**Kick-off: electric oscillating tangential knife**

Sign shops and packaging sample rooms want to cut corrugated board and foam on digital flatbed cutters that have no compressed air. We will sell them an electric oscillating tangential knife from our catalogue, 300 a year, ready to drop into the tool carriage.

**Cutting**
- 1.6 mm stroke, 100 N on each down-stroke, at least 180 strokes a second, four hours without a stop.
- Board to 5 mm, held down around the blade. Foam to 25 mm with a longer blade; the hold-down may come off for this.
- The carriage steers endlessly, with up to 0.1 N m. The blade follows within 0.5° each way.
- The trade's flat blades, 25 x 5.6 x 0.63 mm, changed with one hand tool.

**Carriage**
- Bore 22 H7, 70 mm long, entered from above. The carriage grips the tool there and takes the cutting force. At its top face a pin steers the tool through a notch 4 mm wide and 3 mm high.
- A fixed fork stops the still part from turning. Its slot takes a 5 mm tongue, is 4 mm deep, lies 24 to 29 mm from the bore's axis, and opens 25.5 mm above the top face.
- Room above that face: 175 mm high, 50 mm deep, 140 mm out from the axis on the fork's side.
- Mass to 1 kg, acceleration to 10 m/s².
- Size 1 push-pull socket, four contacts: 24 V (120 W), common, enable, ready.

**Safety and surroundings**
- No blade may show when the tool is lifted. Loss of 24 V or enable stops the drive.
- Paper dust is everywhere.

**Money and means**
Works cost 1,100 euros at most; tooling budget 5,000 euros. We have sheet-metal, welding, turning and milling shops and assembly benches. Suppliers cover castings, mouldings, rubber, printed parts, springs, gears, grinding, heat treatment, plating, anodising and electronics.

**Design reasoning**

## What the blade asks of the drive

A cut of 100 N over 1.6 mm takes 160 N mm of work. Over one turn of a crank that is a mean of 160/2π = 25 N mm. The crest, at mid-stroke, is 100 × 0.8 = 80 N mm.

A 32 x 58 mm brushless motor for 24 V gives 13.6 N mm per ampere: 68 N mm at its rated 5 A and 105 at a 7.7 A limit. It is rated at 13,000 rpm, or 217 strokes a second. The rotor and the current limit carry it over the crest. At the limit the blade can push 105/0.8 = 130 N at mid-stroke, and I size the load path for that.

The second load is inertia. About 43 g slides (an estimate). At an idle speed of 24/0.0136 = 1,765 rad/s it pulls 0.043 × 1,765² × 0.0008 = 107 N, taken as 110 N.

## Fitting a motor above the carriage

| Choice | Taken | Alternative, and why it loses |
|---|---|---|
| Stroke | Eccentric and rod | A face cam needs a return spring stronger than 110 N, and every cut would work against it |
| Motor | Lying square to the barrel | Upright: its shaft would lie along the stroke, and a crank needs it square to that. Bevel gears at 13,000 rpm would add cost and wear |
| Driver board | Above the motor | Flat behind it: the motor's rear shaft ends 85.5 mm out, and a 94 mm board would reach 180, past the 140 allowed |
| Crank support | Bearing on both sides | Overhung: 130 N × 18.5 mm bends the 6 mm shaft to 113 MPa. With an end bearing 8 mm beyond the crank it is 34 MPa |
| Swivel | Two preloaded thrust bearings | A ball end needs play, which hammers twice a turn |
| Drive block | Milled from solid | Die cast: the die alone would break the 5,000 euro tooling budget |

## A still crank and a turning blade

The eccentric has 0.8 mm of throw. A rod of 30 mm between centres swings 1.5° each way, so its side push on the slide is only 130 × 0.8/30 = 3.5 N.

Below the wrist pin, two 4 x 9 x 4 mm thrust bearings lie on either face of a ring nut's web. Four disc springs load them with 150 N. In a cut the upper one carries 150 + 130 = 280 N, against 930 N static.

The blade shaft runs in two oil-filled bushes, one in the barrel and one in the nose. A bronze key on the shaft runs in a keyway of the nose with 0.07 mm of play. Its tip is 7.7 mm from the axis. With the shaft's 0.03 mm of play in its bushes, the blade can turn (0.035 + 0.015)/7.7 rad, or 0.37° each way.

The barrel turns under the head on two 17 x 26 x 5 bearings whose centres are 9.5 mm apart. Take all 0.85 kg as far out as the motor's centre, 47.5 mm, and 70 mm above the bearings, which is higher than the motor. Weight and acceleration then give about 1.0 N m, or 105 N on each bearing; a cut adds up to 130 N along the barrel.

The same mass pushed sideways loads the anti-turn tongue with 0.85 × 10 × 47.5/26.65 = 15 N. Strength does not matter there, but wear does, so a steel key hangs under the aluminium lug.

## Hiding the blade, yet passing a 22 mm bore

A spring-loaded cap slides on the nose. When it hangs down, the point stays 0.7 mm inside it at the bottom of the stroke. In work it lifts 8 mm. The spring has three coils of 0.7 mm wire at 0.26 N/mm and presses with 3.4 to 5.5 N.

The cap is 22.5 mm wide and cannot pass the bore, so it comes off by hand through a two-step bayonet. Its pin stays in the nose, inside the 22 mm circle. PTFE in the cap's bore keeps a load on the rim from jamming it.

## Oil for four hours at a time

A hollow screw in the block's side drips oil into a slot in the rod. From there it runs through wrist and swivel, along a flat on the shaft past the upper bush, and down to key, lower bush and a felt wiper. The operator oils the knife without opening it. The felt also keeps dust from the lower bush, and the radial bearings are shielded.

## Pieces and how they are made

At 300 a year the metal pieces come from bar, plate, sheet or wire.

| Pieces | Material | Process and what it asks |
|---|---|---|
| Drive block, base plate, motor flange, bearing cover, board tray | 6061-T6 | Milled, anodised; on flange and bearing cover, spigot and seat share a set-up |
| Cover and its back | 304, 1 mm | Laser cut; front and ends folded. The back is welded on, since sides 107 mm high and 36 apart leave no room for a punch |
| Lug key | 303 | Milled |
| Eccentric | 42CrMo4 | Milled, hardened, ground |
| Connecting rod; liner | 7075-T6; phosphor bronze | Milled; turned and reamed |
| Coupling shaft | 42CrMo4 | Turned; pin hole reamed before the fork is opened |
| Swivel sleeve, ring nut, inner spacer | 7075-T6 | Turned |
| Blade shaft | 16MnCr5 | Turned, case-hardened except the thread, ground |
| Clamp ring; blade clip | 42CrMo4; O1 | Turned and broached; milled and hardened |
| Barrel, collar, neck ring | 6061-T6 | Turned, anodised; the barrel is turned 0.04 mm under 22, for its hard coat and g6 fit |
| Steering nut, cap | 303 | Turned |
| Nose | 420 | Turned, milled |
| Guide key; oil screw | Phosphor bronze; brass | Milled; turned |
| Wiper; cap spring | Felt; 304 | Laser cut; coiled |
| Driver board | FR4 | Four layers, reflow |

Bought: motor, bearings, bushes, disc springs, wrist pin, blade, spring pins, dowel, terminals, gland, cable, plug, bend relief, standoffs and fasteners.

## Wiring

A 5 mm cable enters the end wall through an M12 gland, with one core for each contact of the socket. Three phase leads and a five-core Hall cable rise from the motor's tail through a 10 mm notch in tray and board. All end in keyed plugs, so the board lifts out. An open enable line stops the motor.

## Building and servicing it

1. Build rod, eccentric and swivel on the bench.
2. Build shaft, key, nose and clamp as one cartridge.
3. Put collar, neck ring, base plate, steering bearings and nut on the barrel.
4. Lower the swivel in, and screw the cartridge into it from below.
5. Fit block, motor and end bearing. Slide the eccentric up to that bearing and lock it last, so that no bearing is forced endways.
6. Fit tray, board, cover, blade and cap.

The cartridge comes out downward for service. To lift the cover, the gland is slackened and slid along the cable.

## Check against the brief

The model still lacks two changes named below: the driver's 5 A supply limit and the long foam blade's own guard.

- **Stroke, force, rate:** met by calculation, but the rate under the driver's 5 A supply limit is to be tested. 1.6 mm; crest 80 of 105 N mm, mean 25 of 68; 217 strokes a second at rated speed.
- **Four hours without a stop; dust:** to be tested on a single oiling, for heat and wear.
- **Supply:** the plug is a size 1 push-pull with four contacts. A full cut takes 25/13.6 = 1.8 A, or 44 W, before friction. The motor's peaks reach 7.7 A. Drawn from the host at 24 V they would be 185 W, over its 120, so the driver must also limit what it draws from the host to 5 A, which it doesn't do yet. The crest of a cut takes 0.08 × 1,131 = 90 W at 180 strokes a second. The motor loses another 120 − 90 = 30 W at its rated 5 A, and more at the crest's 80/13.6 = 5.9 A. That passes 120 W, so the rotor must carry part of the crest; the stroke rate under this limit is to be tested.
- **Board to 5 mm:** depth met. The blade stands out 5.7 mm at the top of its stroke and 7.3 at the bottom. The cap holds the board down with 5.5 N; whether that outweighs the blade's drag on the up-stroke is to be tested, and if not, the spring must be stiffer.
- **Foam to 25 mm:** without a guard, reach met with a 45 mm blade, which stands out 28.3 mm at the top; its stiffness is to be tested. The cap is then off and the blade bare.
- **Steering within 0.5°:** 0.37° at the keyway; the whole chain is to be tested.
- **Steering torque 0.1 N m:** met by calculation. 9 N at the collar's screw, 13 N at the key, about 145 MPa of shear in the carbide blade, whose bending strength is some 2,000.
- **Blade change:** met. Cap off by hand, then one 2 mm hex key.
- **Carriage fit:** met. 22 g6 barrel, 80 mm free below the collar; notch 4 x 3; 5 mm tongue, 24.65 to 28.65 mm out, which enters the 4 mm deep slot by 2.8.
- **Room:** met. 153 mm high of 175, 44 deep of 50 over the screw heads, about 120 out of 140 to the cable.
- **Mass:** 850 g estimated, perhaps 900; to be weighed.
- **10 m/s²:** met by calculation, with the 105 N and 15 N above; a 6803 bearing takes about 900 N static.
- **Blade hidden when lifted:** met with the cap on, by 0.7 mm; missed with the long foam blade, which runs without the cap. Before release that blade needs a longer spring-loaded guard of its own, which covers its 28.3 + 1.6 = 29.9 mm when lifted and gives way as it enters the foam. Closed, the guard may take up only 28.3 − 25 = 3.3 mm below the nose; whether it can, and its cost, have to be worked out.
- **Stop:** loss of 24 V or enable removes the drive; run-down time is to be tested.
- **Cost:** not costed; works cost against 1,100 euros and tooling against 5,000 have to be worked out before release. Bar, plate and sheet without dies, a motor without gears and catalogue bearings serve it.

Weak spots that stay open:
- The counterweight balances only half the sliding mass. At 180 strokes a second about 22 N still shakes the carriage; whether it bears that has yet to be asked of the carriage's maker.
- Scatter in the lengths that squeeze the disc springs may leave only 80 N of preload (an estimate). That holds at rated speed but not against 110 N at full idle, so the speed trimmer must keep the idle speed under 14,000 rpm, where inertia pulls 110 × (14,000/16,850)² = 76 N.
- Near the bottom of its stroke a crank can push harder than 130 N. What blade, wrist pin and swivel then bear has to be worked out, and the weakest of them strengthened if need be, before a jam there is tested.

design.py (build123d, millimetres) builds the pieces and their assembly, and ends with product, the parts list, where each made piece names the folder of its shop programs. Its other words: bodies: what moves as one, the first standing still; joins: how the copies of a body hold; joints: a tree, each at 0 in the pose drawn; stops: copies that meet at the end of a range; loops: pins that close a linkage; springs: their two ends; cables: drawn only; order: each copy with the way it comes from, and how far; show: about six seconds of the product at work; stands: false if it is held, hung or bolted down; mounted: what a wall, door or bench holds; part_of: the larger machine; yearly: how many are made in a year; spec: the ratings, loads, sizes and flows of such a product; drives: what moves each axis; tools: tool points with their payload; tolerances: datums, sizes and fits that matter, by piece. Part 1 of 2:

FILE: design.py
"""Electric oscillating tangential knife for a digital flatbed cutter.

A brushless motor turns an eccentric; a rod, a swivel and a guided shaft carry its stroke down the barrel to the blade.
The host carriage grips and steers the barrel, and holds the head still by its lug. Heights are taken from the sole of the cap.
"""
from math import cos, radians, sin

from build123d import *


# ---- Fits and threads
RUN = 0.03  # play of a running fit, off the shaft
TIGHT = 0.02  # interference of a pressed bush
SEAT_TIGHT = 0.01  # interference of a bearing's outer ring in light alloy, N7
JOURNAL_TIGHT = 0.005  # and of its inner ring on a ground journal, k5
PIN_TIGHT = 0.01  # of the wrist pin in the fork, whose eyes it stresses to half their yield
WRIST_PLAY = 0.01  # of the wrist pin in its liner, taken up by the oil film
KEY_PLAY = 0.07  # of the guide key in its keyway, both milled
SPIGOT_PLAY = 0.02
PIN_HOLE_BAND = [-0.002, 0.004]  # limits on the size as drawn: the fork's eyes are 3 P6
LINER_BAND = [-0.001, 0.007]  # 5 s6, in the rod's H7 eye
BARREL_BAND = [-0.005, 0.008]  # gauged before the anodising, which brings it to 22 g6
PRELOAD_BAND = 0.02  # each way, on the lengths that squeeze the disc springs
LEAD = 0.5  # lead-in chamfer
EDGE = 0.3  # chamfer on small pieces
PITCH = {2: 0.4, 2.5: 0.45, 3: 0.5, 4: 0.7}
M3_CLEAR, M3_COUNTERBORE, M3_COUNTERSINK, M3_FLAT_HEAD = 3.4, 6, 6.8, 6.72
CONE_SCREW_L, CONE_TIP = 4, 0.75  # ISO 4027 M3, whose 90 degree point seats in a dimple

# ---- Bearings: bore, outside, width
STEER_BORE, STEER_OD, STEER_W = 17, 26, 5  # 6803
CRANK_BORE, CRANK_OD, CRANK_W = 10, 19, 5  # 6800
OUTER_BORE, OUTER_OD, OUTER_W = 6, 13, 5  # 686
SWIVEL_BORE, SWIVEL_OD, SWIVEL_W = 4, 9, 4  # F4-9M grooved thrust bearing, 930 N static
SHAFT_D, BUSH_D, BUSH_L, BUSH_FLANGE, BUSH_FLANGE_H = 5, 8, 8, 11, 1  # flanged sintered bush

# ---- Axes
CRANK_Z = 196.5
THROW = 0.8
STROKE = 2 * THROW
ROD_CENTRES = 30
WRIST_Z = CRANK_Z + THROW - ROD_CENTRES  # top dead centre
STEER = -20
CAP_LIFT = 8  # in work; bares 7 of blade. With the cap off, a blade 45 long cuts 28 deep
CAP_TRAVEL = CAP_LIFT + 0.6  # pushed right home by hand, the cap can be twisted off

# ---- Base plate and lug
HEAD_W, HEAD_D = 33, 36
BASE_Z, BASE_H, BASE_CORNER = 135, 10, 0.7
BASE_SEAT, STEER_CLEAR = 5.5, 23.4  # the lower steering bearing's seat, and the hole in the shoulder above it
BASE_SCREWS = [(x, y) for x in (-12.5, 12.5) for y in (-14, 14)]
DOWEL_AT, DOWEL_D, DOWEL_L, DOWEL_HOLE = (6.5, 14.5), 2, 8, 4.5  # ISO 2338
LUG_END, LUG_STEP, LUG_W, LUG_WEB, LUG_ROOF, LUG_ROOT = -29, -23.5, 18, 11, 3, 2.5
LUG_KEY_L = LUG_STEP - LUG_END
LUG_KEY_H, LUG_KEY_BEVEL = BASE_H - LUG_ROOF, 1.5
LUG_KEY_X = (LUG_END + LUG_STEP) / 2
LUG_SCREW_Y = 5
TONGUE_L, TONGUE_W, TONGUE_H, TONGUE_SHIFT = 4, 5, 3.3, -0.4  # enters the host's anti-turn fork

# ---- Drive block
BLOCK_Z, BLOCK_H = BASE_Z + BASE_H, 70
BLOCK_AXIS = CRANK_Z - BLOCK_Z
STEER_LOW_Z, STEER_HIGH_Z = BASE_Z + BASE_SEAT - STEER_W, BLOCK_Z  # back to back on the base's shoulder, so that their widths do not count
THROAT_D, THROAT_DEPTH = 25, 18  # lets the rod in from below with its eccentric
CHAMBER_X0, CHAMBER_X1, CHAMBER_Z0, CHAMBER_Z1, CHAMBER_R = -8.5, 9, 14.5, 64.3, 3.5
LOBE_ROOM, LOBE_ROOM_END = 25, -4
# The hollow oil screw drips into the rod's slot. The oil runs on through wrist and swivel, and down the shaft to bushes and key.
OIL_Z, OIL_SEAT, OIL_HEAD, OIL_HEAD_H, OIL_SLOT = 29.8, 5.8, 5.5, 1.8, 1
OIL_L, OIL_THREAD, OIL_SPOUT, OIL_WAY = 15, 5.7, 3, 1.4
OIL_RELIEF = (OIL_SPOUT, OIL_L - OIL_HEAD_H - 1.2, OIL_L - OIL_HEAD_H)
OIL_TIP = OIL_RELIEF[2] - OIL_THREAD
OIL_OUT = [(OIL_SPOUT, 0, EDGE), (OIL_SPOUT, OIL_TIP), (4, OIL_TIP + LEAD), (4, OIL_RELIEF[2]), (OIL_HEAD, OIL_RELIEF[2]), (OIL_HEAD, OIL_L, EDGE)]
OIL_IN = [(OIL_WAY, 0), (OIL_WAY, OIL_L, LEAD)]
M3_DEPTH, LONG_M3_DEPTH = 6, 7

# ---- Motor and its flange
MOTOR_D, MOTOR_L, MOTOR_SEAM, MOTOR_TAIL_R = 32, 58, 9.5, 1.5
MOTOR_PILOT, MOTOR_PILOT_H, MOTOR_PCD, MOTOR_TAPPED = 13, 2, 22, 5.5
MOTOR_SHAFT_L, MOTOR_FLAT = 29, 2.5
STUB_D, STUB_L = 3, 9
ROTOR_D, ROTOR_INSET = 14, 8
OUTLET_BACK, OUTLET_D = 3, 5.6
FLANGE_BOSS_D, FLANGE_BOSS_H, FLANGE_T, FLANGE_H, FLANGE_CORNER = 31.5, 2, 3, 36.8, 1
FLANGE_SPIGOT, FLANGE_SPIGOT_H, FLANGE_SINK = 30, 2, 3.2
FLANGE_SCREWS = [(u, v) for u in (-15, 15) for v in (-15, 15)]
MOTOR_SCREWS = [(MOTOR_PCD / 2 * cos(radians(a)), MOTOR_PCD / 2 * sin(radians(a))) for a in (45, 135, 225, 315)]
MOTOR_FACE_X = -HEAD_W / 2 - FLANGE_BOSS_H
FLANGE_L = FLANGE_BOSS_H + FLANGE_T + FLANGE_SPIGOT_H
STEP_X, STEP_Z = -HEAD_W / 2 + FLANGE_T, BLOCK_AXIS - FLANGE_H / 2 - 0.1

# ---- Bearing cover
LID_W, LID_L, LID_T, LID_SUNK = 22, 36, 3, 2
LID_PLAY = 0.2
LID_BOSS, LID_HOLLOW, LID_SKIN = 18, 11, 1.5
LID_SCREWS = [(0, -14.5), (0, 14.5)]
LID_X = HEAD_W / 2 - LID_SUNK
OUTER_X = MOTOR_FACE_X + MOTOR_SHAFT_L - OUTER_W
LID_BOSS_H = LID_X - OUTER_X

# ---- Eccentric and rod
HUB_D, HUB_L, LOBE_R, LOBE_ANGLE, LOBE_BLEND = 14, 5, 12, 90, 3.5
SHOULDER_D, SHOULDER_H, HUB_SCREW, HUB_LEAD = 12, 0.5, HUB_L / 2, 0.8
JOURNAL_END = HUB_L + SHOULDER_H + CRANK_W
ECCENTRIC_X = CRANK_W / 2 - JOURNAL_END
ECCENTRIC_NOSE, ECCENTRIC_L = 7.6, OUTER_X - ECCENTRIC_X  # the nose stops on the end bearing, which centres the rod in its fork
BIG_END, ROD_W, ROD_BLEND, ROD_LIP, ROD_LIP_D, ROD_LIP_BORE = 22.5, 8, 7, 1, 21.5, 17.4
ROD_SLOT_W, ROD_SLOT_L, ROD_SLOT_AT = 4, 12, -18.5
ROD_TIP = ROD_CENTRES + ROD_W / 2
WRIST_D, WRIST_L, LINER_D, OIL_HOLE = 3, 9.8, 5, 1.2
LINER_OUT = [(LINER_D + TIGHT, 0, EDGE), (LINER_D + TIGHT, CRANK_W, EDGE)]
LINER_IN = [(WRIST_D + WRIST_PLAY, 0, 0.2), (WRIST_D + WRIST_PLAY, CRANK_W, 0.2)]

# ---- Coupling shaft and swivel; turned outlines are (diameter, height, chamfer)
FORK_D, FORK_ABOVE, FORK_BELOW, FORK_GAP, FORK_FLOOR = 10, 3.5, 6.5, CRANK_W + 0.6, 4.6
# A thrust bearing lies on each face of the ring nut. The M3 nut draws its washer tight on the journal's shoulder,
# and four disc springs in series then load the bearings with 150 N, more than the slide's inertia ever takes off.
DISC_OD, DISC_BORE, DISC_T, DISC_FREE, DISC_H, DISC_COUNT = 8, 4.2, 0.4, 0.6, 0.5, 4  # DIN 2093 A 8
WASHER_OD, WASHER_BORE, WASHER_T, STUD_L = 7, 3.2, 0.5, 3.5
RING_THREAD, RING_PITCH, RING_DEPTH = 10, 0.75, 4.6
RING_NOSE, RING_HEAD_Z, RING_WEB, RING_L, RING_BORE, RING_FLATS = 1.2, 6.2, 7.5, 10, 6, 11
SWIVEL_TOP_Z = WRIST_Z - FORK_BELOW
RING_Z = SWIVEL_TOP_Z - SWIVEL_W - RING_WEB
SWIVEL_PLACES = [RING_Z - SWIVEL_W, RING_Z + RING_WEB]
DISC_Z = SWIVEL_PLACES[0] - DISC_COUNT * DISC_H
COUPLING_Z = DISC_Z - STUD_L
COUPLING_PIN = WRIST_Z - COUPLING_Z
COUPLING_L = COUPLING_PIN + FORK_ABOVE
COUPLING_RELIEF = (2.3, STUD_L - 1, STUD_L)
COUPLING_OUT = [(3, 0, 0.4), (3, STUD_L), (SWIVEL_BORE - 0.01, STUD_L, 0.1), (SWIVEL_BORE - 0.01, COUPLING_PIN - FORK_BELOW),
                (FORK_D, COUPLING_PIN - FORK_BELOW, LEAD), (FORK_D, COUPLING_L, LEAD)]
SLEEVE_D, SLEEVE_BOSS, SLEEVE_FLATS, SLEEVE_FLATS_H, SOCKET_L, SLEEVE_FLOOR = 12, 7.6, 7, 5, 2.5, 9
SLEEVE_Z = COUPLING_Z - 0.5 - SLEEVE_FLOOR
SLEEVE_L = RING_Z + RING_HEAD_Z - SLEEVE_Z
DRAIN_D, DRAIN_Z = 1.5, SLEEVE_FLOOR + 1.2
SLEEVE_OUT = [(SLEEVE_BOSS, 0, EDGE), (SLEEVE_BOSS, SLEEVE_FLOOR - 2.8), (SLEEVE_D, SLEEVE_FLOOR - 0.6), (SLEEVE_D, SLEEVE_L, EDGE)]
SLEEVE_RUNOUT = SLEEVE_L - RING_DEPTH - 1.5 * RING_PITCH
SLEEVE_IN = [(SHAFT_D, 0, EDGE), (SHAFT_D, SOCKET_L), (4, SOCKET_L), (4, SLEEVE_FLOOR), (SWIVEL_OD, SLEEVE_FLOOR),
             (SWIVEL_OD, SLEEVE_RUNOUT - 0.3), (RING_THREAD - RING_PITCH, SLEEVE_RUNOUT), (RING_THREAD - RING_PITCH, SLEEVE_L - RING_DEPTH),
             (RING_THREAD, SLEEVE_L - RING_DEPTH), (RING_THREAD, SLEEVE_L)]
RING_RELIEF = (8.9, RING_HEAD_Z - 1.2, RING_HEAD_Z)
RING_OUT = [(8.8, 0), (8.8, RING_NOSE), (RING_THREAD, RING_NOSE + 0.6), (RING_THREAD, RING_HEAD_Z), (SLEEVE_D, RING_HEAD_Z, EDGE), (SLEEVE_D, RING_L, EDGE)]
RING_IN = [(RING_BORE, 0), (RING_BORE, RING_WEB), (SWIVEL_OD, RING_WEB), (SWIVEL_OD, RING_L, EDGE)]
TOP_BUSH_Z = SLEEVE_Z - STROKE - 1  # the upper face of its flange

# ---- Blade, blade shaft, clamp and guide key
BLADE_L, BLADE_W, BLADE_T, BLADE_EDGE_L, BLADE_BEVEL = 25, 5.6, 0.63, 8, 1.2  # the trade's flat oscillating blade
BLADE_Z = STROKE + 0.7  # the point stays inside the lowered cap
SEAT_L = 13
SHAFT_Z = BLADE_Z + BLADE_L - SEAT_L
SHAFT_SHOULDER = SLEEVE_Z + SOCKET_L - SHAFT_Z
SHAFT_L = SHAFT_SHOULDER + 6
SHAFT_RELIEF = (3, SHAFT_SHOULDER, SHAFT_SHOULDER + 1.2)
SHAFT_OUT = [(SHAFT_D - RUN, 0, EDGE), (SHAFT_D - RUN, SHAFT_SHOULDER), (4, SHAFT_SHOULDER), (4, SHAFT_L, LEAD)]
OIL_FLAT, OIL_FLAT_Z, OIL_FLAT_L = 2.2, TOP_BUSH_Z - BUSH_L - 1, BUSH_L + STROKE + 1.8  # leads oil through the upper bush
CLAMP_D, CLAMP_OFFSET, CLAMP_L, CLAMP_MOUTH = 9.5, 1, 16.5, 7.8
OPENING_W, OPENING_Y0, OPENING_Y1 = 6.1, -1.2, 2.3  # takes shanks up to 6 wide, whose back lies on its side wall
CLAMP_Z, CLAMP_SCREW_Z, RING_SCREW_Z, SHAFT_DIMPLE = SHAFT_Z + 1.5, 23, 29.5, 1.2
CLIP_W, CLIP_BACK, CLIP_L = 5.8, OPENING_Y1 - 0.4, SEAT_L - 0.1
PEG_D, PEG_H, PEG_HOLE, PEG_Z = 2, 1.8, 2.3, CLAMP_Z + 2.8  # hangs the clip in the ring, where the shaft locks it in
KEY_Z, KEY_H, KEY_HUB, KEY_W, KEY_REACH, KEY_BLEND = 46.5, 6, 8, 3, 7.7, 2  # its tongue runs in the nose and steers the blade
KEY_PIN_D, KEY_PIN_L, KEY_PIN_Z = 1.5, 8, KEY_Z + KEY_H / 2  # ISO 8752

# ---- Nose, wiper and cap
BARREL_D, BARREL_Z, BARREL_SHOULDER = 22, 29, 102.5  # 22 g6, for the host's H7 bore, which it enters with the cap twisted off
CAP_D, CAP_H, CAP_R, CAP_FLOOR, CAP_BORE, CAP_EYE = 22.5, 20, 2.5, 2, 20, 7
NOSE_D, NOSE_Z = CAP_BORE - 0.1, CAP_FLOOR + CAP_TRAVEL
NOSE_PILOT, NOSE_SHOULDER, NOSE_L = 16, BARREL_Z - NOSE_Z, KEY_Z + KEY_H + 1 - NOSE_Z
SPRING_BORE, SPRING_SEAT, NOSE_CAVITY, KEY_ROOM, WIPER_T = 15.5, 4.8, 13, 9.6, 2  # the spring's coils widen in their bore as they close
WIPER_SQUEEZE = 0.4  # a side, on the shaft
LOW_BUSH_Z = CLAMP_Z + CLAMP_L + 1 + WIPER_T
NOSE_CEILING, KEY_FLOOR = LOW_BUSH_Z + BUSH_FLANGE_H - NOSE_Z, LOW_BUSH_Z + BUSH_L - NOSE_Z
NOSE_OUT = [(NOSE_D, 0, EDGE), (NOSE_D, NOSE_SHOULDER, EDGE), (NOSE_PILOT - SPIGOT_PLAY, NOSE_SHOULDER), (NOSE_PILOT - SPIGOT_PLAY, NOSE_L, LEAD)]
NOSE_IN = [(SPRING_BORE, 0, LEAD), (SPRING_BORE, SPRING_SEAT), (NOSE_CAVITY, SPRING_SEAT), (NOSE_CAVITY, NOSE_CEILING), (BUSH_D, NOSE_CEILING, EDGE),
           (BUSH_D, KEY_FLOOR), (KEY_ROOM, KEY_FLOOR), (KEY_ROOM, NOSE_L, LEAD)]
NOSE_SCREW_Z, NOSE_SCREW_TOP = NOSE_Z + (NOSE_CEILING + KEY_FLOOR) / 2, BARREL_D / 2 - 0.6  # its countersunk head clocks the nose to the barrel
ACCESS_W = 4.5  # for both screws of the clamp ring, through the whole stroke
WINDOW_W, WINDOW_TOP = 13, 17.5  # finger and thumb reach the blade's flats
GUIDE_D, GUIDE_L, GUIDE_TIP, GUIDE_Z = 2, 4, BARREL_D / 2 - 0.15, 17.2  # the bayonet's pin, ISO 8750, which passes the host's bore
BAYONET_W, BAYONET_TWIST = 2.4, 26  # slot width, and the turn from one leg to the next
GATE_LIFT = 0.8  # of the cap, where the catch leg opens to the way out; every cut lifts it further
BAYONET_X = (CAP_BORE / 2 + GUIDE_TIP) / 2 * sin(radians(BAYONET_TWIST / 2))
SPRING_OD, SPRING_WIRE, SPRING_COILS, SPRING_FREE = 14.6, 0.7, 3, 27.5
SPRING_Z, SPRING_GRIP = 1, 0.08  # the end coil jams in the cap's floor, and comes away with it
SPRING_L = NOSE_Z + SPRING_SEAT - SPRING_Z
CAP_IN = [(CAP_EYE, 0, LEAD), (CAP_EYE, SPRING_Z), (SPRING_OD - SPRING_GRIP, SPRING_Z), (SPRING_OD - SPRING_GRIP, CAP_FLOOR, 0.2), (CAP_BORE, CAP_FLOOR), (CAP_BORE, CAP_H, EDGE)]

# ---- Barrel, neck, collar and steering parts
BARREL_TURNED = BARREL_D - 0.04  # the hard anodising brings it to size
BARREL_TAPER, BARREL_TAPER_L = 0.6, 4  # leads it into the host
BARREL_BORE, BARREL_TOP_BORE = 14, 13
FINE = 1  # pitch of the barrel's thread
COLLAR_D, COLLAR_Z, COLLAR_H, COLLAR_SCREW = 28, 109, 13, 3.5
COLLAR_DIMPLE = 1.5  # fixes the collar's height, and its notch to the blade's direction
NOTCH_W, NOTCH_H = 4, 3  # for the host's steering pin
LOCKNUT_D, LOCKNUT_Z, LOCKNUT_H, LOCKNUT_FLATS = 22.5, STEER_HIGH_Z + STEER_W, 6, 21  # M17 x 1
BARREL_L = LOCKNUT_Z + LOCKNUT_H - BARREL_Z
BARREL_RELIEF = (15.5, LOCKNUT_Z - BARREL_Z - 0.5, LOCKNUT_Z - BARREL_Z + 1.5)
PILOT_DEPTH, WEB_TOP, WEB_BOTTOM = NOSE_L - NOSE_SHOULDER + 0.5, TOP_BUSH_Z - BUSH_FLANGE_H - BARREL_Z, TOP_BUSH_Z - BUSH_L - BARREL_Z
BARREL_OUT = [(BARREL_TURNED - BARREL_TAPER, 0, EDGE), (BARREL_TURNED - BARREL_TAPER, LEAD), (BARREL_TURNED, BARREL_TAPER_L), (BARREL_TURNED, BARREL_SHOULDER, LEAD),
              (STEER_BORE, BARREL_SHOULDER), (STEER_BORE, BARREL_L, 0.7)]
BARREL_IN = [(NOSE_PILOT, 0, LEAD), (NOSE_PILOT, PILOT_DEPTH), (BARREL_BORE, PILOT_DEPTH), (BARREL_BORE, WEB_BOTTOM - 1.1), (BUSH_D, WEB_BOTTOM),
             (BUSH_D, WEB_TOP, EDGE), (BARREL_TOP_BORE, WEB_TOP), (BARREL_TOP_BORE, BARREL_L, EDGE)]
BUSH_OUT = [(BUSH_FLANGE, 0), (BUSH_FLANGE, BUSH_FLANGE_H), (BUSH_D + TIGHT, BUSH_FLANGE_H), (BUSH_D + TIGHT, BUSH_L, EDGE)]
BUSH_IN = [(SHAFT_D, 0, EDGE), (SHAFT_D, BUSH_L, EDGE)]
COLLAR_OUT = [(COLLAR_D, 0, LEAD), (COLLAR_D, COLLAR_H, LEAD)]
COLLAR_IN = [(BARREL_D, 0, EDGE), (BARREL_D, COLLAR_H, EDGE)]
NECK_Z, NECK_STEP_D, NECK_STEP, NECK_H = 124, 27, 9, 10.5
STEER_ABUTMENT = 19.5  # touches the inner rings only
NECK_L, NECK_SEAT = STEER_LOW_Z - NECK_Z, BARREL_Z + BARREL_SHOULDER - NECK_Z
NECK_OUT = [(COLLAR_D, 0, LEAD), (COLLAR_D, NECK_STEP, EDGE), (NECK_STEP_D, NECK_STEP), (NECK_STEP_D, NECK_H, EDGE), (STEER_ABUTMENT, NECK_H), (STEER_ABUTMENT, NECK_L)]
NECK_IN = [(BARREL_D + 0.4, 0, EDGE), (BARREL_D + 0.4, NECK_SEAT), (STEER_BORE + 0.05, NECK_SEAT, EDGE), (STEER_BORE + 0.05, NECK_L, EDGE)]
INNER_SPACER_H = BASE_H - BASE_SEAT - 0.04  # faced to the base's measured shoulder, less the bearings' end play
INNER_SPACER_OUT = [(STEER_ABUTMENT, 0), (STEER_ABUTMENT, INNER_SPACER_H)]
INNER_SPACER_IN = [(STEER_BORE + 0.1, 0, EDGE), (STEER_BORE + 0.1, INNER_SPACER_H, EDGE)]
LOCKNUT_OUT = [(STEER_ABUTMENT, 0), (STEER_ABUTMENT, 1), (LOCKNUT_D, 1, EDGE), (LOCKNUT_D, LOCKNUT_H, EDGE)]
LOCKNUT_IN = [(STEER_BORE, 0), (STEER_BORE, LOCKNUT_H)]

# ---- Cover
SHEET, BEND_R = 1, 1
BEND_OUT = BEND_R + SHEET
COVER_X0, COVER_X1, COVER_TOP, COVER_Y = -87, HEAD_W / 2 + SHEET, 262, HEAD_D / 2 + SHEET
ARM_Z, LEG_Z, LEG_X, LEG_R = BLOCK_Z + BLOCK_H, 155, -16, 3.5
GUSSET_X, GUSSET_Z = -32.5, 195.5
CORNER_GAP, CORNER_RELIEF = 0.4, 0.5  # open corners with a bend relief
ROOF_X0, ROOF_X1, ROOF_Y0, ROOF_Y1 = COVER_X0 + BEND_OUT, COVER_X1 - BEND_OUT, BEND_OUT - COVER_Y, HEAD_D / 2  # the roof's flat part
BEND_Z = COVER_TOP - BEND_OUT
WING_Z = BEND_Z - CORNER_RELIEF
VENT_X, VENT_Z, VENT_PITCH, VENT_COUNT, VENT_L, VENT_W = -78.2, 238.3, 10, 9, 22.5, 3
VENTS = [(VENT_X + k * VENT_PITCH, VENT_Z) for k in range(VENT_COUNT)]
ARM_SCREWS = [(-71.5 + k * 36, 218.5) for k in range(3)]
LEG_SCREWS = [(-12.5, 160.5), (12.5, 160.5)]
COVER_HOLE = 3.6  # coarse M3 clearance, for the scatter of bends and weld
GLAND_Z, GLAND_THREAD, GLAND_HOLE = 234.3, 12, 12.3  # M12 x 1.5
TRIMMER_AT, TRIMMER_HOLE = (-10, 10.5), 4

# ---- Board tray and driver board
TRAY_X0, TRAY_X1, TRAY_FLOOR, TRAY_H, TRAY_WALL, TRAY_CORNER = -79, 16, 7, 39.5, 2.5, 2
TRAY_BAYS = [(-73.5, -21), (-15, 11)]  # openings between the posts
TRAY_TIERS = [(7.5, 24.3), (29.5, 36)]  # under and over the rail
TRAY_BAY_R = 2.7
TRAY_EASE = 0.4  # the walls stand back from the floor, clear of the cover where it cannot spring
HATCH_X0, HATCH_X1, HATCH_W, HATCH_R = -65.5, -23, 22, 3.5
LEAD_WAY_W, LEAD_WAY_END, TRAY_THREAD = 10, -69.5, 8
TRAY_SCREWS = [(x, y) for x in (-4, 12) for y in (-5.5, 5.5)]
STANDOFFS = [(x, y) for x in (-75.5, -19, 12) for y in (-11.5, 11.5)]
STANDOFF_H, STANDOFF_STUD, STANDOFF_AF = 5, 5, 4.5
BOARD_X0, BOARD_X1, BOARD_W, BOARD_T, BOARD_R, BOARD_HOLE = -78.8, 15.5, 30, 1.6, 1, 2.7
BOARD_Z = ARM_Z + TRAY_FLOOR + STANDOFF_H
WAY_PITCH, HEADER_H, HEADER_FRONT, HEADER_BACK, HEADER_PIN_HOLE = 3.81, 9.2, 3, 4.25, 1.2  # MCV 1,5 headers
HEADER_Y, HEADER_FLOOR, PLUG_BODY_H, PLUG_BODY_D = -11, 2.7, 9.6, 11.1
HEADERS = {"phase": (-63.2, 3), "hall": (-38.2, 6), "supply": (-3.2, 4)}  # middle, ways
WIRE_ENTRY = 1.5

# ---- Cable, gland and plug
CABLE_D = 5
GLAND_AF, GLAND_BASE, GLAND_NUT, GLAND_L, GLAND_STUB = 15, 6, 15, 19.5, 8
PLUG_AT, PLUG_LEAN, PLUG_L, RELIEF_L = (-117.5, 0, 2.8), 4.5, 46.5, 31.3  # push-pull plug, size 1
PLUG_OUT = [(9.3, 0, LEAD), (9.3, 12), (11.6, 12, LEAD), (11.6, 16), (12.3, 16, EDGE), (12.3, 21, EDGE), (11.6, 21), (11.6, 25), (12.3, 25, EDGE), (12.3, 29.5, EDGE),
            (11, 29.5), (11, 32.6), (10, 32.6), (10, 33), (11.3, 33, EDGE), (11.3, PLUG_L), (8, PLUG_L), (8, PLUG_L + 4)]
PLUG_IN = [(7.4, 0), (7.4, 7), (0, 7), (0, 20), (CABLE_D + 0.2, 20), (CABLE_D + 0.2, PLUG_L + 4)]
RELIEF_BORE = 7.7  # stretched over the plug's spigot
RELIEF_OUT = [(11.6, 0), (11.8, 2), (11.2, 6), (9.6, 11), (8.8, 16), (8.2, RELIEF_L)]

UP = (Align.CENTER, Align.CENTER, Align.MIN)
DOWN = (Align.CENTER, Align.CENTER, Align.MAX)


def chamfered(outline):
    """A turned outline as (diameter, height) points, with its chamfers worked in. Both ends meet a square face."""
    points = []
    for k, (d, z, *size) in enumerate(outline):
        if not size:
            points.append((d, z))
            continue
        c = size[0]
        for step in (-1, 1):
            if 0 <= k + step < len(outline):
                d1, z1 = outline[k + step][:2]
                points.append((d, z + step * c) if d1 == d else (d + (2 * c if d1 > d else -2 * c), z))
            else:
                points.append((d - 2 * c, z))
    return points


def bore_chamfered(outline):
    """The same for a bore, whose mouths open outward."""
    return [(-d, z) for d, z in chamfered([(-d, *rest) for d, *rest in outline])]


def half_section(outside, inside=None):
    """The sketch that a turned piece is revolved from."""
    outer = chamfered(outside)
    inner = bore_chamfered(inside) if inside else [(0, outer[0][1]), (0, outer[-1][1])]
    with BuildSketch(Plane.XZ) as section:
        Polygon(*[(d / 2, z) for d, z in outer + inner[::-1]], align=None)
    return section.sketch


def groove(root, z0, z1):
    """The section of a groove or thread relief."""
    return half_section([(root + 6, z0), (root + 6, z1)], [(root, z0), (root, z1)])


def tapped(size, depth):
    """Blind tapped holes at the current locations; the tap drill goes two pitches deeper."""
    Cylinder(size / 2, depth, align=DOWN, mode=Mode.SUBTRACT)
    Cylinder((size - PITCH[size]) / 2, depth + 2 * PITCH[size], align=DOWN, mode=Mode.SUBTRACT)


def seat(d, depth, lead=LEAD):
    """A bore with its lead-in, down from the current location."""
    Cylinder(d / 2, depth, align=DOWN, mode=Mode.SUBTRACT)
    Cone(d / 2, d / 2 + lead, lead, align=DOWN, mode=Mode.SUBTRACT)


def dimple(depth):
    """A 90 degree cone, down from the current location."""
    Cone(0, depth, depth, align=DOWN, mode=Mode.SUBTRACT)


def upright_slot(width, z0, z1, across=0):
    """A slot whose ends are centred on these heights."""
    with BuildSketch() as slot:
        with Locations((across, (z0 + z1) / 2)):
            SlotCenterToCenter(z1 - z0, width, rotation=90)
    return slot.sketch


def spanner_flats(across, z0, z1):
    with Locations((0, across / 2 + 2, z0), (0, -across / 2 - 2, z0)):
        Box(30, 4, z1 - z0, align=UP, mode=Mode.SUBTRACT)


def facing(origin, way):
    return Plane(origin, z_dir=way)


# ======== Head

def base_outline(lug_end, lug_width):
    with BuildSketch() as outline:
        Rectangle(HEAD_W, HEAD_D)
        chamfer(outline.vertices(), BASE_CORNER)
        with Locations((lug_end, 0)):
            Rectangle(-lug_end, lug_width, align=(Align.MIN, Align.CENTER))
        fillet([v for v in outline.vertices() if abs(v.X + HEAD_W / 2) < 0.01 and abs(abs(v.Y) - lug_width / 2) < 0.01], LUG_ROOT)
        chamfer(outline.vertices().group_by(Axis.X)[0], BASE_CORNER)
    return outline.sketch


def make_base_plate():
    with BuildPart() as base:
        extrude(base_outline(LUG_STEP, LUG_WEB), LUG_KEY_H)
        extrude(Pos(0, 0, LUG_KEY_H) * base_outline(LUG_END, LUG_W), LUG_ROOF)
        with Locations(facing((0, 0, 0), (0, 0, -1))):
            seat(STEER_OD - SEAT_TIGHT, BASE_SEAT, EDGE)
        with Locations((0, 0, BASE_H)):
            Hole(STEER_CLEAR / 2)
            with Locations(*BASE_SCREWS, (LUG_KEY_X, -LUG_SCREW_Y), (LUG_KEY_X, LUG_SCREW_Y)):
                Hole(M3_CLEAR / 2)
            with Locations(DOWEL_AT):
                Hole(DOWEL_D / 2, DOWEL_HOLE)
    return base.part


def make_lug_key():
    with BuildPart() as key:
        Box(LUG_KEY_L, LUG_W, LUG_KEY_H, align=UP)
        chamfer(key.edges().filter_by(Axis.X).group_by(Axis.Z)[0], LUG_KEY_BEVEL)
        with Locations((TONGUE_SHIFT, 0, 0)):
            Box(TONGUE_L, TONGUE_W, TONGUE_H, align=DOWN)
        with Locations((0, -LUG_SCREW_Y), (0, LUG_SCREW_Y)):
            Hole(3 / 2)
    return key.part


def chamber_outline():
    with BuildSketch(Plane.XZ) as outline:
        with Locations(((CHAMBER_X0 + CHAMBER_X1) / 2, (CHAMBER_Z0 + CHAMBER_Z1) / 2)):
            RectangleRounded(CHAMBER_X1 - CHAMBER_X0, CHAMBER_Z1 - CHAMBER_Z0, CHAMBER_R)
    return outline.sketch


def make_drive_block():
    motor_side = Plane((STEP_X, 0, BLOCK_AXIS), (0, -1, 0), (-1, 0, 0))
    lid_side = Plane((LID_X, 0, BLOCK_AXIS), (0, 1, 0), (1, 0, 0))
    with BuildPart() as block:
        Box(HEAD_W, HEAD_D, BLOCK_H, align=UP)
        extrude(chamber_outline(), HEAD_D, both=True, mode=Mode.SUBTRACT)
        # Underside: upper steering bearing, throat, base screws and dowel
        with Locations(Plane((0, 0, 0), (1, 0, 0), (0, 0, -1))):
            seat(STEER_OD, STEER_W)
            Hole(THROAT_D / 2, THROAT_DEPTH)
            with Locations(*BASE_SCREWS):
                tapped(3, LONG_M3_DEPTH)
            with Locations((DOWEL_AT[0], -DOWEL_AT[1])):
                Hole((DOWEL_D + 0.05) / 2, DOWEL_HOLE)
        # Motor side: step and pilot for the flange
        with Locations((STEP_X, 0, STEP_Z)):
            Box(FLANGE_T, HEAD_D, BLOCK_H, align=(Align.MAX, Align.CENTER, Align.MIN), mode=Mode.SUBTRACT)
        with Locations(motor_side):
            seat(FLANGE_SPIGOT, FLANGE_SPIGOT_H + 0.5)
            Hole(LOBE_ROOM / 2, LOBE_ROOM_END - STEP_X)
            with Locations(*FLANGE_SCREWS):
                tapped(3, M3_DEPTH)
        # Far side: recess and pilot for the bearing cover, and the oil screw
        with BuildSketch(lid_side):
            SlotOverall(LID_L + 2 * LID_PLAY, LID_W + 2 * LID_PLAY, rotation=90)
            Rectangle(LID_W + 2 * LID_PLAY, LID_L, align=(Align.CENTER, Align.MIN))
        extrude(amount=LID_SUNK, mode=Mode.SUBTRACT)
        with Locations(lid_side):
            seat(LID_BOSS, LID_X - CHAMBER_X1)
            with Locations(*LID_SCREWS):
                tapped(3, LONG_M3_DEPTH)
        with Locations(facing((HEAD_W / 2, 0, OIL_Z), (1, 0, 0))):
            CounterBoreHole(4 / 2, OIL_SEAT / 2, OIL_HEAD_H, HEAD_W / 2)
        # Top: tray screws; front and back: cover screws
        with Locations((0, 0, BLOCK_H)):
            with Locations(*TRAY_SCREWS):
                tapped(3, LONG_M3_DEPTH)
        with Locations(*[facing((x, side * HEAD_D / 2, z - BLOCK_Z), (0, side, 0)) for x, z in LEG_SCREWS for side in (-1, 1)]):
            tapped(3, M3_DEPTH)
    return block.part


def flange_outline():
    with BuildSketch() as outline:
        RectangleRounded(HEAD_D, FLANGE_H, FLANGE_CORNER)
    return outline.sketch


def make_motor_flange():
    with BuildPart() as flange:
        Cylinder(FLANGE_BOSS_D / 2, FLANGE_BOSS_H, align=UP)
        extrude(Pos(0, 0, FLANGE_BOSS_H) * flange_outline(), FLANGE_T)
        with Locations((0, 0, FLANGE_L)):
            Cylinder((FLANGE_SPIGOT - RUN) / 2, FLANGE_SPIGOT_H, align=DOWN)
            chamfer(flange.edges().group_by(Axis.Z)[-1], EDGE)
            Hole(MOTOR_PILOT / 2)
            with Locations(*MOTOR_SCREWS):
                CounterBoreHole(M3_CLEAR / 2, M3_COUNTERBORE / 2, FLANGE_SINK)
            with Locations(*FLANGE_SCREWS):
                Hole(M3_CLEAR / 2)
        with Locations(facing((0, 0, 0), (0, 0, -1))):
            seat(MOTOR_PILOT, 1)
    return flange.part


def lid_outline():
    with BuildSketch() as outline:
        SlotOverall(LID_L, LID_W, rotation=90)
    return outline.sketch


def make_bearing_cover():
    with BuildPart() as lid:
        extrude(lid_outline(), LID_T)
        Cylinder((LID_BOSS - RUN) / 2, LID_T + LID_BOSS_H, align=UP)
        chamfer(lid.edges().group_by(Axis.Z)[-1], LEAD)
        with Locations((0, 0, LID_T + LID_BOSS_H)):
            seat(OUTER_OD - SEAT_TIGHT, OUTER_W, EDGE)
            Hole(LID_HOLLOW / 2, LID_T + LID_BOSS_H - LID_SKIN)
        with Locations(*LID_SCREWS):
            Hole(M3_CLEAR / 2)
    return lid.part


def make_oil_screw():
    with BuildPart() as screw:
        revolve(half_section(OIL_OUT, OIL_IN), Axis.Z)
        revolve(groove(*OIL_RELIEF), Axis.Z, mode=Mode.SUBTRACT)
        with Locations((0, 0, OIL_L)):
            Box(2 * OIL_HEAD, OIL_SLOT, OIL_HEAD_H / 2, align=DOWN, mode=Mode.SUBTRACT)
    return screw.part


def tray_outline():
    with BuildSketch() as outline:
        with Locations(((TRAY_X0 + TRAY_X1) / 2, 0)):
            RectangleRounded(TRAY_X1 - TRAY_X0, HEAD_D, TRAY_CORNER)
    return outline.sketch


def lead_way():
    """The notch in tray and board through which the motor's leads rise."""
    with BuildSketch() as notch:
        with Locations((LEAD_WAY_END - 2 * LEAD_WAY_W, 0)):
            SlotOverall(4 * LEAD_WAY_W, LEAD_WAY_W)
    return notch.sketch


def hatch_outline():
    with BuildSketch() as outline:
        with Locations(((HATCH_X0 + HATCH_X1) / 2, 0)):
            RectangleRounded(HATCH_X1 - HATCH_X0, HATCH_W, HATCH_R)
    return outline.sketch


def bay_outlines():
    with BuildSketch(Plane.XZ) as bays:
        for x0, x1 in TRAY_BAYS:
            for z0, z1 in TRAY_TIERS:
                with Locations(((x0 + x1) / 2, (z0 + z1) / 2)):
                    RectangleRounded(x1 - x0, z1 - z0, TRAY_BAY_R)
    return bays.sketch


def make_board_tray():
    """A channel that carries the board over the motor; its open walls stiffen it and shield the board."""
    with BuildPart() as tray:
        extrude(tray_outline(), TRAY_H)
        with Locations((0, 0, TRAY_FLOOR)):
            Box(-3 * TRAY_X0, HEAD_D - 2 * TRAY_WALL, TRAY_H, align=UP, mode=Mode.SUBTRACT)
        with Locations((0, HEAD_D / 2, TRAY_FLOOR), (0, -HEAD_D / 2, TRAY_FLOOR)):
            Box(-3 * TRAY_X0, 2 * TRAY_EASE, TRAY_H, align=UP, mode=Mode.SUBTRACT)
        extrude(bay_outlines(), HEAD_D, both=True, mode=Mode.SUBTRACT)
        extrude(hatch_outline(), TRAY_FLOOR, mode=Mode.SUBTRACT)
        extrude(lead_way(), TRAY_FLOOR, mode=Mode.SUBTRACT)
        with Locations((0, 0, TRAY_FLOOR)):
            with Locations(*TRAY_SCREWS):
                CounterSinkHole(M3_CLEAR / 2, M3_COUNTERSINK / 2, counter_sink_angle=90)
            with Locations(*STANDOFFS):
                Hole(2.5 / 2)
        with Locations(*[facing((x, side * HEAD_D / 2, z - ARM_Z), (0, side, 0)) for x, z in ARM_SCREWS for side in (-1, 1)]):
            tapped(3, TRAY_THREAD)
    return tray.part


def cover_side(top):
    """The L-shaped side with its vents and screw holes; top is its upper edge, from right to left."""
    with BuildSketch() as side:
        Polygon((COVER_X0, ARM_Z), (GUSSET_X, ARM_Z), (LEG_X, GUSSET_Z), (LEG_X, LEG_Z), (COVER_X1, LEG_Z), *top, align=None)
        fillet(side.vertices().group_by(Axis.Y)[0], LEG_R)
        with Locations(*VENTS):
            SlotOverall(VENT_L, VENT_W, rotation=90, mode=Mode.SUBTRACT)
        with Locations(*ARM_SCREWS, *LEG_SCREWS):
            Circle(COVER_HOLE / 2, mode=Mode.SUBTRACT)
    return side.sketch


def cover_front():
    """The front side, from where its bend ends."""
    return cover_side([(COVER_X1, WING_Z), (ROOF_X1, WING_Z), (ROOF_X1, BEND_Z), (ROOF_X0, BEND_Z), (ROOF_X0, WING_Z), (COVER_X0, WING_Z)])


def cover_back():
    with BuildSketch() as back:
        add(cover_side([(COVER_X1, COVER_TOP), (COVER_X0, COVER_TOP)]))
        fillet(back.vertices().group_by(Axis.Y)[-1], BEND_OUT)
    return back.sketch


def cover_end():
    """An end wall, from where its bend ends."""
    front = CORNER_GAP - ROOF_Y1
    with BuildSketch() as end:
        Polygon((front, ARM_Z), (ROOF_Y1, ARM_Z), (ROOF_Y1, BEND_Z), (ROOF_Y0, BEND_Z), (ROOF_Y0, WING_Z), (front, WING_Z), align=None)
    return end.sketch


def roof_section(a, b, cut_at):
    """The roof with its bends at a and b, as far as cut_at."""
    with BuildSketch() as section:
        with Locations(((a + b) / 2, COVER_TOP - 3 * BEND_OUT)):
            RectangleRounded(b - a, 6 * BEND_OUT, BEND_OUT)
            RectangleRounded(b - a - 2 * SHEET, 6 * BEND_OUT - 2 * SHEET, BEND_R, mode=Mode.SUBTRACT)
        with Locations((a, BEND_Z)):
            Rectangle(cut_at - a, BEND_OUT, align=Align.MIN, mode=Mode.INTERSECT)
    return section.sketch


def make_cover():
    with BuildPart() as cover:
        extrude(Plane.YZ.offset(ROOF_X0) * roof_section(-COVER_Y, COVER_Y + BEND_OUT, ROOF_Y1), ROOF_X1 - ROOF_X0, dir=(1, 0, 0))
        extrude(Plane.XZ.offset(-ROOF_Y0) * roof_section(COVER_X0, COVER_X1, COVER_X1), ROOF_Y1 - ROOF_Y0, dir=(0, 1, 0))
        extrude(Plane.XZ.offset(COVER_Y) * cover_front(), SHEET, dir=(0, 1, 0))
        for x in (COVER_X0, COVER_X1 - SHEET):
            extrude(Plane.YZ.offset(x) * cover_end(), SHEET, dir=(1, 0, 0))
        with Locations(facing((COVER_X0, 0, GLAND_Z), (-1, 0, 0))):
            Hole(GLAND_HOLE / 2, SHEET)
        with Locations((*TRIMMER_AT, COVER_TOP)):
            Hole(TRIMMER_HOLE / 2, SHEET)
    return cover.part


def make_cover_back():
    # Welded on, since the cover is too deep and narrow for a punch to fold both sides
    with BuildPart() as back:
        extrude(cover_back(), SHEET, dir=(0, 0, 1))
    return back.part


def ways(name):
    """Where the contacts of a header lie along the board."""
    middle, count = HEADERS[name]
    return [middle + (k - (count - 1) / 2) * WAY_PITCH for k in range(count)]


def board_outline():
    with BuildSketch() as outline:
        with Locations(((BOARD_X0 + BOARD_X1) / 2, 0)):
            RectangleRounded(BOARD_X1 - BOARD_X0, BOARD_W, BOARD_R)
        add(lead_way(), mode=Mode.SUBTRACT)
    return outline.sketch


def make_driver_board():
    with BuildPart() as board:
        extrude(board_outline(), BOARD_T)
        with Locations(*STANDOFFS):
            Hole(BOARD_HOLE / 2)
        with Locations(*[(x, HEADER_Y) for name in HEADERS for x in ways(name)]):
            Hole(HEADER_PIN_HOLE / 2)
    return board.part


# ======== Crank and slide

def lobe_outline():
    """Hub and counterweight; the throw points along +y."""
    half = radians(LOBE_ANGLE / 2)
    with BuildSketch() as outline:
        Circle(LOBE_R)
        far = 3 * LOBE_R
        Polygon((0, 0), (-far * sin(half), -far * cos(half)), (0, -far), (far * sin(half), -far * cos(half)), align=None, mode=Mode.INTERSECT)
        Circle(HUB_D / 2)
        fillet([v for v in outline.vertices() if v.Y < -1 and abs(Vector(v).length - HUB_D / 2) < 0.01], LOBE_BLEND)
    return outline.sketch


def make_eccentric():
    with BuildPart() as eccentric:
        extrude(lobe_outline(), HUB_L)
        with Locations((0, THROW, HUB_L)):
            Cylinder(SHOULDER_D / 2, SHOULDER_H, align=UP)
            Cylinder((CRANK_BORE + JOURNAL_TIGHT) / 2, SHOULDER_H + CRANK_W, align=UP)
        chamfer(eccentric.edges().group_by(Axis.Z)[-1], EDGE)
        with Locations((0, 0, JOURNAL_END)):
            Cylinder(ECCENTRIC_NOSE / 2, ECCENTRIC_L - JOURNAL_END, align=UP)
        Hole(OUTER_BORE / 2)
        with Locations(facing((0, 0, 0), (0, 0, -1))):
            seat(OUTER_BORE, HUB_LEAD, HUB_LEAD)
        with Locations(facing((-HUB_D / 2, 0, HUB_SCREW), (-1, 0, 0))):
            Hole(3 / 2, HUB_D / 2)
    return eccentric.part


def rod_outline():
    with BuildSketch() as outline:
        Circle(BIG_END / 2)
        with Locations((0, -ROD_CENTRES / 2)):
            SlotCenterToCenter(ROD_CENTRES, ROD_W, rotation=90)
        fillet([v for v in outline.vertices() if -BIG_END / 2 < v.Y < -1], ROD_BLEND)
    return outline.sketch


def rod_slot():
    with BuildSketch() as slot:
        with Locations((0, ROD_SLOT_AT)):
            SlotOverall(ROD_SLOT_L, ROD_SLOT_W, rotation=90)
    return slot.sketch


def make_connecting_rod():
    with BuildPart() as rod:
        extrude(rod_outline(), CRANK_W)
        with Locations((0, 0, CRANK_W)):
            Cylinder(ROD_LIP_D / 2, ROD_LIP, align=UP)
        extrude(rod_slot(), CRANK_W, mode=Mode.SUBTRACT)
        with Locations(Plane((0, 0, 0), (-1, 0, 0), (0, 0, -1))):
            seat(CRANK_OD - SEAT_TIGHT, CRANK_W, EDGE)
            Hole(ROD_LIP_BORE / 2)
            with Locations((0, -ROD_CENTRES)):
                seat(LINER_D, CRANK_W, EDGE)
        with Locations(facing((0, -ROD_TIP, CRANK_W / 2), (0, -1, 0))):  # through the small eye into the slot
            Hole(OIL_HOLE / 2, ROD_TIP + ROD_SLOT_AT)
    return rod.part


def make_liner():
    with BuildPart() as liner:
        revolve(half_section(LINER_OUT, LINER_IN), Axis.Z)
        with Locations(facing((0, 0, CRANK_W / 2), (0, 1, 0))):
            Hole(OIL_HOLE / 2)
    return liner.part


def make_coupling_shaft():
    with BuildPart() as shaft:
        revolve(half_section(COUPLING_OUT), Axis.Z)
        revolve(groove(*COUPLING_RELIEF), Axis.Z, mode=Mode.SUBTRACT)
        with Locations((0, 0, COUPLING_PIN - FORK_FLOOR)):
            Box(FORK_GAP, 2 * FORK_D, FORK_D, align=UP, mode=Mode.SUBTRACT)
        with BuildSketch(Plane.XZ):  # lead-in for the rod
            with Locations((0, COUPLING_L)):
                Trapezoid(FORK_GAP + 2 * LEAD, LEAD, 45, rotation=180, align=(Align.CENTER, Align.MIN))
        extrude(amount=FORK_D, both=True, mode=Mode.SUBTRACT)
        with Locations(facing((FORK_D / 2, 0, COUPLING_PIN), (1, 0, 0))):
            seat(WRIST_D - PIN_TIGHT, FORK_D, EDGE)
    return shaft.part


def make_swivel_sleeve():
    with BuildPart() as sleeve:
        revolve(half_section(SLEEVE_OUT, SLEEVE_IN), Axis.Z)
        spanner_flats(SLEEVE_FLATS, 0, SLEEVE_FLATS_H)
        with Locations(facing((0, SLEEVE_D / 2, DRAIN_Z), (0, 1, 0))):
            Hole(DRAIN_D / 2, SLEEVE_D / 2)
    return sleeve.part


def make_ring_nut():
    with BuildPart() as nut:
        revolve(half_section(RING_OUT, RING_IN), Axis.Z)
        revolve(groove(*RING_RELIEF), Axis.Z, mode=Mode.SUBTRACT)
        spanner_flats(RING_FLATS, RING_HEAD_Z, RING_L)
    return nut.part


def blade_lead_in(y):
    """The bevel on the lip of the blade's seat."""
    with BuildSketch(Plane.YZ) as bevel:
        Polygon((y - LEAD, 0), (y + LEAD, 0), (y, LEAD), align=None)
    return bevel.sketch


def make_blade_shaft():
    with BuildPart() as shaft:
        revolve(half_section(SHAFT_OUT), Axis.Z)
        revolve(groove(*SHAFT_RELIEF), Axis.Z, mode=Mode.SUBTRACT)
        for y, z, length in ((-BLADE_T / 2, 0, SEAT_L), (OIL_FLAT, OIL_FLAT_Z - SHAFT_Z, OIL_FLAT_L)):  # half-round blade seat, oil flat
            with Locations((0, y, z)):
                Box(SHAFT_D, SHAFT_D, length, align=(Align.CENTER, Align.MIN, Align.MIN), mode=Mode.SUBTRACT)
        extrude(blade_lead_in(-BLADE_T / 2), SHAFT_D, both=True, mode=Mode.SUBTRACT)
        with Locations(facing((0, SHAFT_D / 2, RING_SCREW_Z - SHAFT_Z), (0, 1, 0))):
            dimple(SHAFT_DIMPLE)
        with Locations(facing((0, 0, KEY_PIN_Z - SHAFT_Z), (0, 1, 0))):
            Hole(KEY_PIN_D / 2)
    return shaft.part


def make_clamp_ring():
    with BuildPart() as ring:
        Cylinder(CLAMP_D / 2, CLAMP_L, align=UP)
        chamfer(ring.edges().filter_by(GeomType.CIRCLE), EDGE)
        with Locations((0, -CLAMP_OFFSET, CLAMP_L)):
            seat(SHAFT_D, CLAMP_L, EDGE)
        with Locations((0, OPENING_Y0 - CLAMP_OFFSET, 0)):
            Box(OPENING_W, OPENING_Y1 - OPENING_Y0, CLAMP_L, align=(Align.CENTER, Align.MIN, Align.MIN), mode=Mode.SUBTRACT)
        with Locations(facing((0, 0, 0), (0, 0, -1))):  # lead-in for the blade
            dimple(CLAMP_MOUTH / 2)
        for d, z in ((PEG_HOLE, PEG_Z), (4, CLAMP_SCREW_Z), (3, RING_SCREW_Z)):
            with Locations(facing((0, CLAMP_D / 2, z - CLAMP_Z), (0, 1, 0))):
                Hole(d / 2, CLAMP_D / 2)
    return ring.part

def make_blade_clip():
    """Pressure plate. Thinner ones take blades up to 2 thick, which then lie off centre."""
    with BuildPart() as clip:
        with Locations((0, BLADE_T / 2, 0)):
            Box(CLIP_W, CLIP_BACK - BLADE_T / 2, CLIP_L, align=(Align.CENTER, Align.MIN, Align.MIN))
        extrude(blade_lead_in(BLADE_T / 2), CLIP_W, both=True, mode=Mode.SUBTRACT)
        with Locations(facing((0, CLIP_BACK, PEG_Z - SHAFT_Z), (0, 1, 0))):
            Cylinder(PEG_D / 2, PEG_H, align=UP)
    return clip.part


def key_outline():
    with BuildSketch() as outline:
        Circle(KEY_HUB / 2)
        Rectangle(KEY_REACH, KEY_W - KEY_PLAY, align=(Align.MAX, Align.CENTER))
        fillet([v for v in outline.vertices() if -KEY_HUB / 2 < v.X < -1], KEY_BLEND)
    return outline.sketch


def make_guide_key():
    with BuildPart() as key:
        extrude(key_outline(), KEY_H)
        chamfer(key.edges().group_by(Axis.Z)[0], EDGE)
        with Locations((0, 0, KEY_H)):
            seat(SHAFT_D, KEY_H, EDGE)
        with Locations(facing((0, 0, KEY_H / 2), (0, 1, 0))):
            Hole(KEY_PIN_D / 2)
    return key.part


# ======== Barrel

def make_barrel():
    with BuildPart() as barrel:
        revolve(half_section(BARREL_OUT, BARREL_IN), Axis.Z)
        revolve(groove(*BARREL_RELIEF), Axis.Z, mode=Mode.SUBTRACT)
        with Locations(facing((0, -BARREL_D / 2, COLLAR_Z + COLLAR_SCREW - BARREL_Z), (0, -1, 0))):
            dimple(COLLAR_DIMPLE)
        with Locations(facing((0, BARREL_D / 2, NOSE_SCREW_Z - BARREL_Z), (0, 1, 0))):
            dimple(BARREL_D / 2 - NOSE_SCREW_TOP + M3_FLAT_HEAD / 2)
            Hole(M3_CLEAR / 2, BARREL_D / 2)
    return barrel.part


def make_collar():
    with BuildPart() as collar:
        revolve(half_section(COLLAR_OUT, COLLAR_IN), Axis.Z)
        Box(NOTCH_W, COLLAR_D, NOTCH_H, align=(Align.CENTER, Align.MIN, Align.MIN), mode=Mode.SUBTRACT)
        with Locations(facing((0, -COLLAR_D / 2, COLLAR_SCREW), (0, -1, 0))):
            Hole(3 / 2, COLLAR_D / 2)
    return collar.part


def make_neck_ring():
    with BuildPart() as neck:
        revolve(half_section(NECK_OUT, NECK_IN), Axis.Z)
    return neck.part


def make_inner_spacer():
    with BuildPart() as spacer:
        revolve(half_section(INNER_SPACER_OUT, INNER_SPACER_IN), Axis.Z)
    return spacer.part


def make_steering_nut():
    with BuildPart() as nut:
        revolve(half_section(LOCKNUT_OUT, LOCKNUT_IN), Axis.Z)
        spanner_flats(LOCKNUT_FLATS, 0, LOCKNUT_H)
    return nut.part


def finger_window():
    return Plane.XZ * upright_slot(WINDOW_W, -WINDOW_W / 2, WINDOW_TOP - WINDOW_W / 2 - NOSE_Z)


def access_slot():
    return Plane.XZ * upright_slot(ACCESS_W, CLAMP_SCREW_Z - STROKE - NOSE_Z, RING_SCREW_Z - NOSE_Z)


def keyway():
    return Plane.YZ * upright_slot(KEY_W, KEY_FLOOR + KEY_W / 2, NOSE_L + KEY_W)


def make_nose():
    """Carries the lower bush and the keyway, and guides the cap."""
    with BuildPart() as nose:
        revolve(half_section(NOSE_OUT, NOSE_IN), Axis.Z)
        extrude(finger_window(), NOSE_D, both=True, mode=Mode.SUBTRACT)
        extrude(access_slot(), NOSE_D, dir=(0, 1, 0), mode=Mode.SUBTRACT)
        extrude(keyway(), NOSE_D, dir=(-1, 0, 0), mode=Mode.SUBTRACT)
        with Locations(facing((0, NOSE_D / 2, NOSE_SCREW_Z - NOSE_Z), (0, 1, 0))):
            Hole(3 / 2, NOSE_D / 2)
        with Locations(facing((-NOSE_D / 2, 0, GUIDE_Z - NOSE_Z), (-1, 0, 0))):
            seat(GUIDE_D, NOSE_D / 2, 0.2)
    return nose.part


def wiper_outline():
    with BuildSketch() as outline:
        Circle(NOSE_CAVITY / 2)
        Circle(SHAFT_D / 2 - WIPER_SQUEEZE, mode=Mode.SUBTRACT)
    return outline.sketch


def make_wiper():
    with BuildPart() as wiper:
        extrude(wiper_outline(), WIPER_T)
    return wiper.part


def bayonet():
    """The working leg; the passage, which the pin meets only with the cap pushed home; and the catch leg, which keeps a cap that the sheet has twisted there."""
    foot, top = GUIDE_Z - CAP_TRAVEL, GUIDE_Z + (GUIDE_D - BAYONET_W) / 2
    legs = [upright_slot(BAYONET_W, foot, top, -BAYONET_X), Pos(0, foot) * SlotCenterToCenter(2 * BAYONET_X, BAYONET_W), upright_slot(BAYONET_W, foot, top, BAYONET_X)]
    return [Plane.XZ * leg for leg in legs]


def bayonet_exit():
    """The gate out of the catch leg, and the open leg. They lie one twist further round the cap."""
    gate = GUIDE_Z - GATE_LIFT
    legs = [Pos(LEAD / 2, gate) * SlotCenterToCenter(2 * BAYONET_X - LEAD, BAYONET_W), upright_slot(BAYONET_W, gate, CAP_H + BAYONET_W, BAYONET_X)]
    return [Plane.XZ * leg for leg in legs]


def make_cap():
    """Gliding foot: the sheet pushes it up the nose, which bares the blade. Its bore is coated with PTFE, so that a load on the rim does not jam it."""
    slots = [(slot, 0) for slot in bayonet()] + [(slot, BAYONET_TWIST) for slot in bayonet_exit()]
    with BuildPart() as cap:
        revolve(half_section([(CAP_D, 0), (CAP_D, CAP_H, EDGE)], CAP_IN), Axis.Z)
        fillet(cap.edges().group_by(Axis.Z)[0].sort_by(SortBy.LENGTH)[-1], CAP_R)
        for slot, twist in slots:
            extrude(Rot(0, 0, -twist) * slot, CAP_D, dir=(sin(radians(twist)), cos(radians(twist)), 0), mode=Mode.SUBTRACT)
    return cap.part


def make_cap_spring():
    with BuildPart() as spring:
        Cylinder(SPRING_OD / 2, SPRING_L, align=UP)
        Hole(SPRING_OD / 2 - SPRING_WIRE)
    return spring.part


# ======== Bought parts

def make_motor_stator():
    with BuildPart() as stator:
        Cylinder(MOTOR_D / 2, MOTOR_L, align=DOWN)
        fillet(stator.edges().group_by(Axis.Z)[0], MOTOR_TAIL_R)
        revolve(groove(MOTOR_D - 0.5, MOTOR_SEAM - MOTOR_L - 0.2, MOTOR_SEAM - MOTOR_L + 0.2), Axis.Z, mode=Mode.SUBTRACT)
        with Locations(facing((-MOTOR_D / 2, 0.8, -2.7), (-1, 0, 0))):  # pin that locks the front end shield
            Hole(1, 0.6)
        with Locations(facing((0, 0, OUTLET_BACK - MOTOR_L), (0, 1, 0))):  # lead outlet
            Cylinder(OUTLET_D / 2, MOTOR_D / 2 + 0.5, align=UP)
        Cylinder((MOTOR_PILOT - SPIGOT_PLAY) / 2, MOTOR_PILOT_H, align=UP)
        with Locations(*MOTOR_SCREWS):
            tapped(3, MOTOR_TAPPED)
        Hole((STUB_D + 0.1) / 2)
        Hole((OUTER_BORE + 0.1) / 2, ROTOR_INSET)
        with Locations((0, 0, -MOTOR_L / 2)):
            Cylinder(ROTOR_D / 2 + 0.3, MOTOR_L - 2 * ROTOR_INSET + 0.1, mode=Mode.SUBTRACT)
    return stator.part


def make_motor_rotor():
    outline = [(STUB_D, -MOTOR_L - STUB_L, EDGE), (STUB_D, ROTOR_INSET - MOTOR_L), (ROTOR_D, ROTOR_INSET - MOTOR_L), (ROTOR_D, -ROTOR_INSET),
               (OUTER_BORE - 0.01, -ROTOR_INSET), (OUTER_BORE - 0.01, MOTOR_SHAFT_L, EDGE)]
    with BuildPart() as rotor:
        revolve(half_section(outline), Axis.Z)
        with Locations((-MOTOR_FLAT, 0, ECCENTRIC_X - MOTOR_FACE_X + HUB_SCREW)):
            Box(1, OUTER_BORE, HUB_L + 2, align=(Align.MAX, Align.CENTER, Align.CENTER), mode=Mode.SUBTRACT)
    return rotor.part


def make_bearing_rings(bore, outside, width):
    """Inner ring, and outer ring with balls and shields."""
    land = round(bore + 0.32 * (outside - bore), 1)
    with BuildPart() as inner:
        revolve(half_section([(land, 0), (land, width)], [(bore, 0, 0.2), (bore, width, 0.2)]), Axis.Z)
    with BuildPart() as outer:
        revolve(half_section([(outside, 0, 0.2), (outside, width, 0.2)], [(land + 0.5, 0), (land + 0.5, width)]), Axis.Z)
    return inner.part, outer.part


def make_pin(d, length):
    with BuildPart() as pin:
        revolve(half_section([(d, 0, EDGE), (d, length, EDGE)]), Axis.Z)
    return pin.part
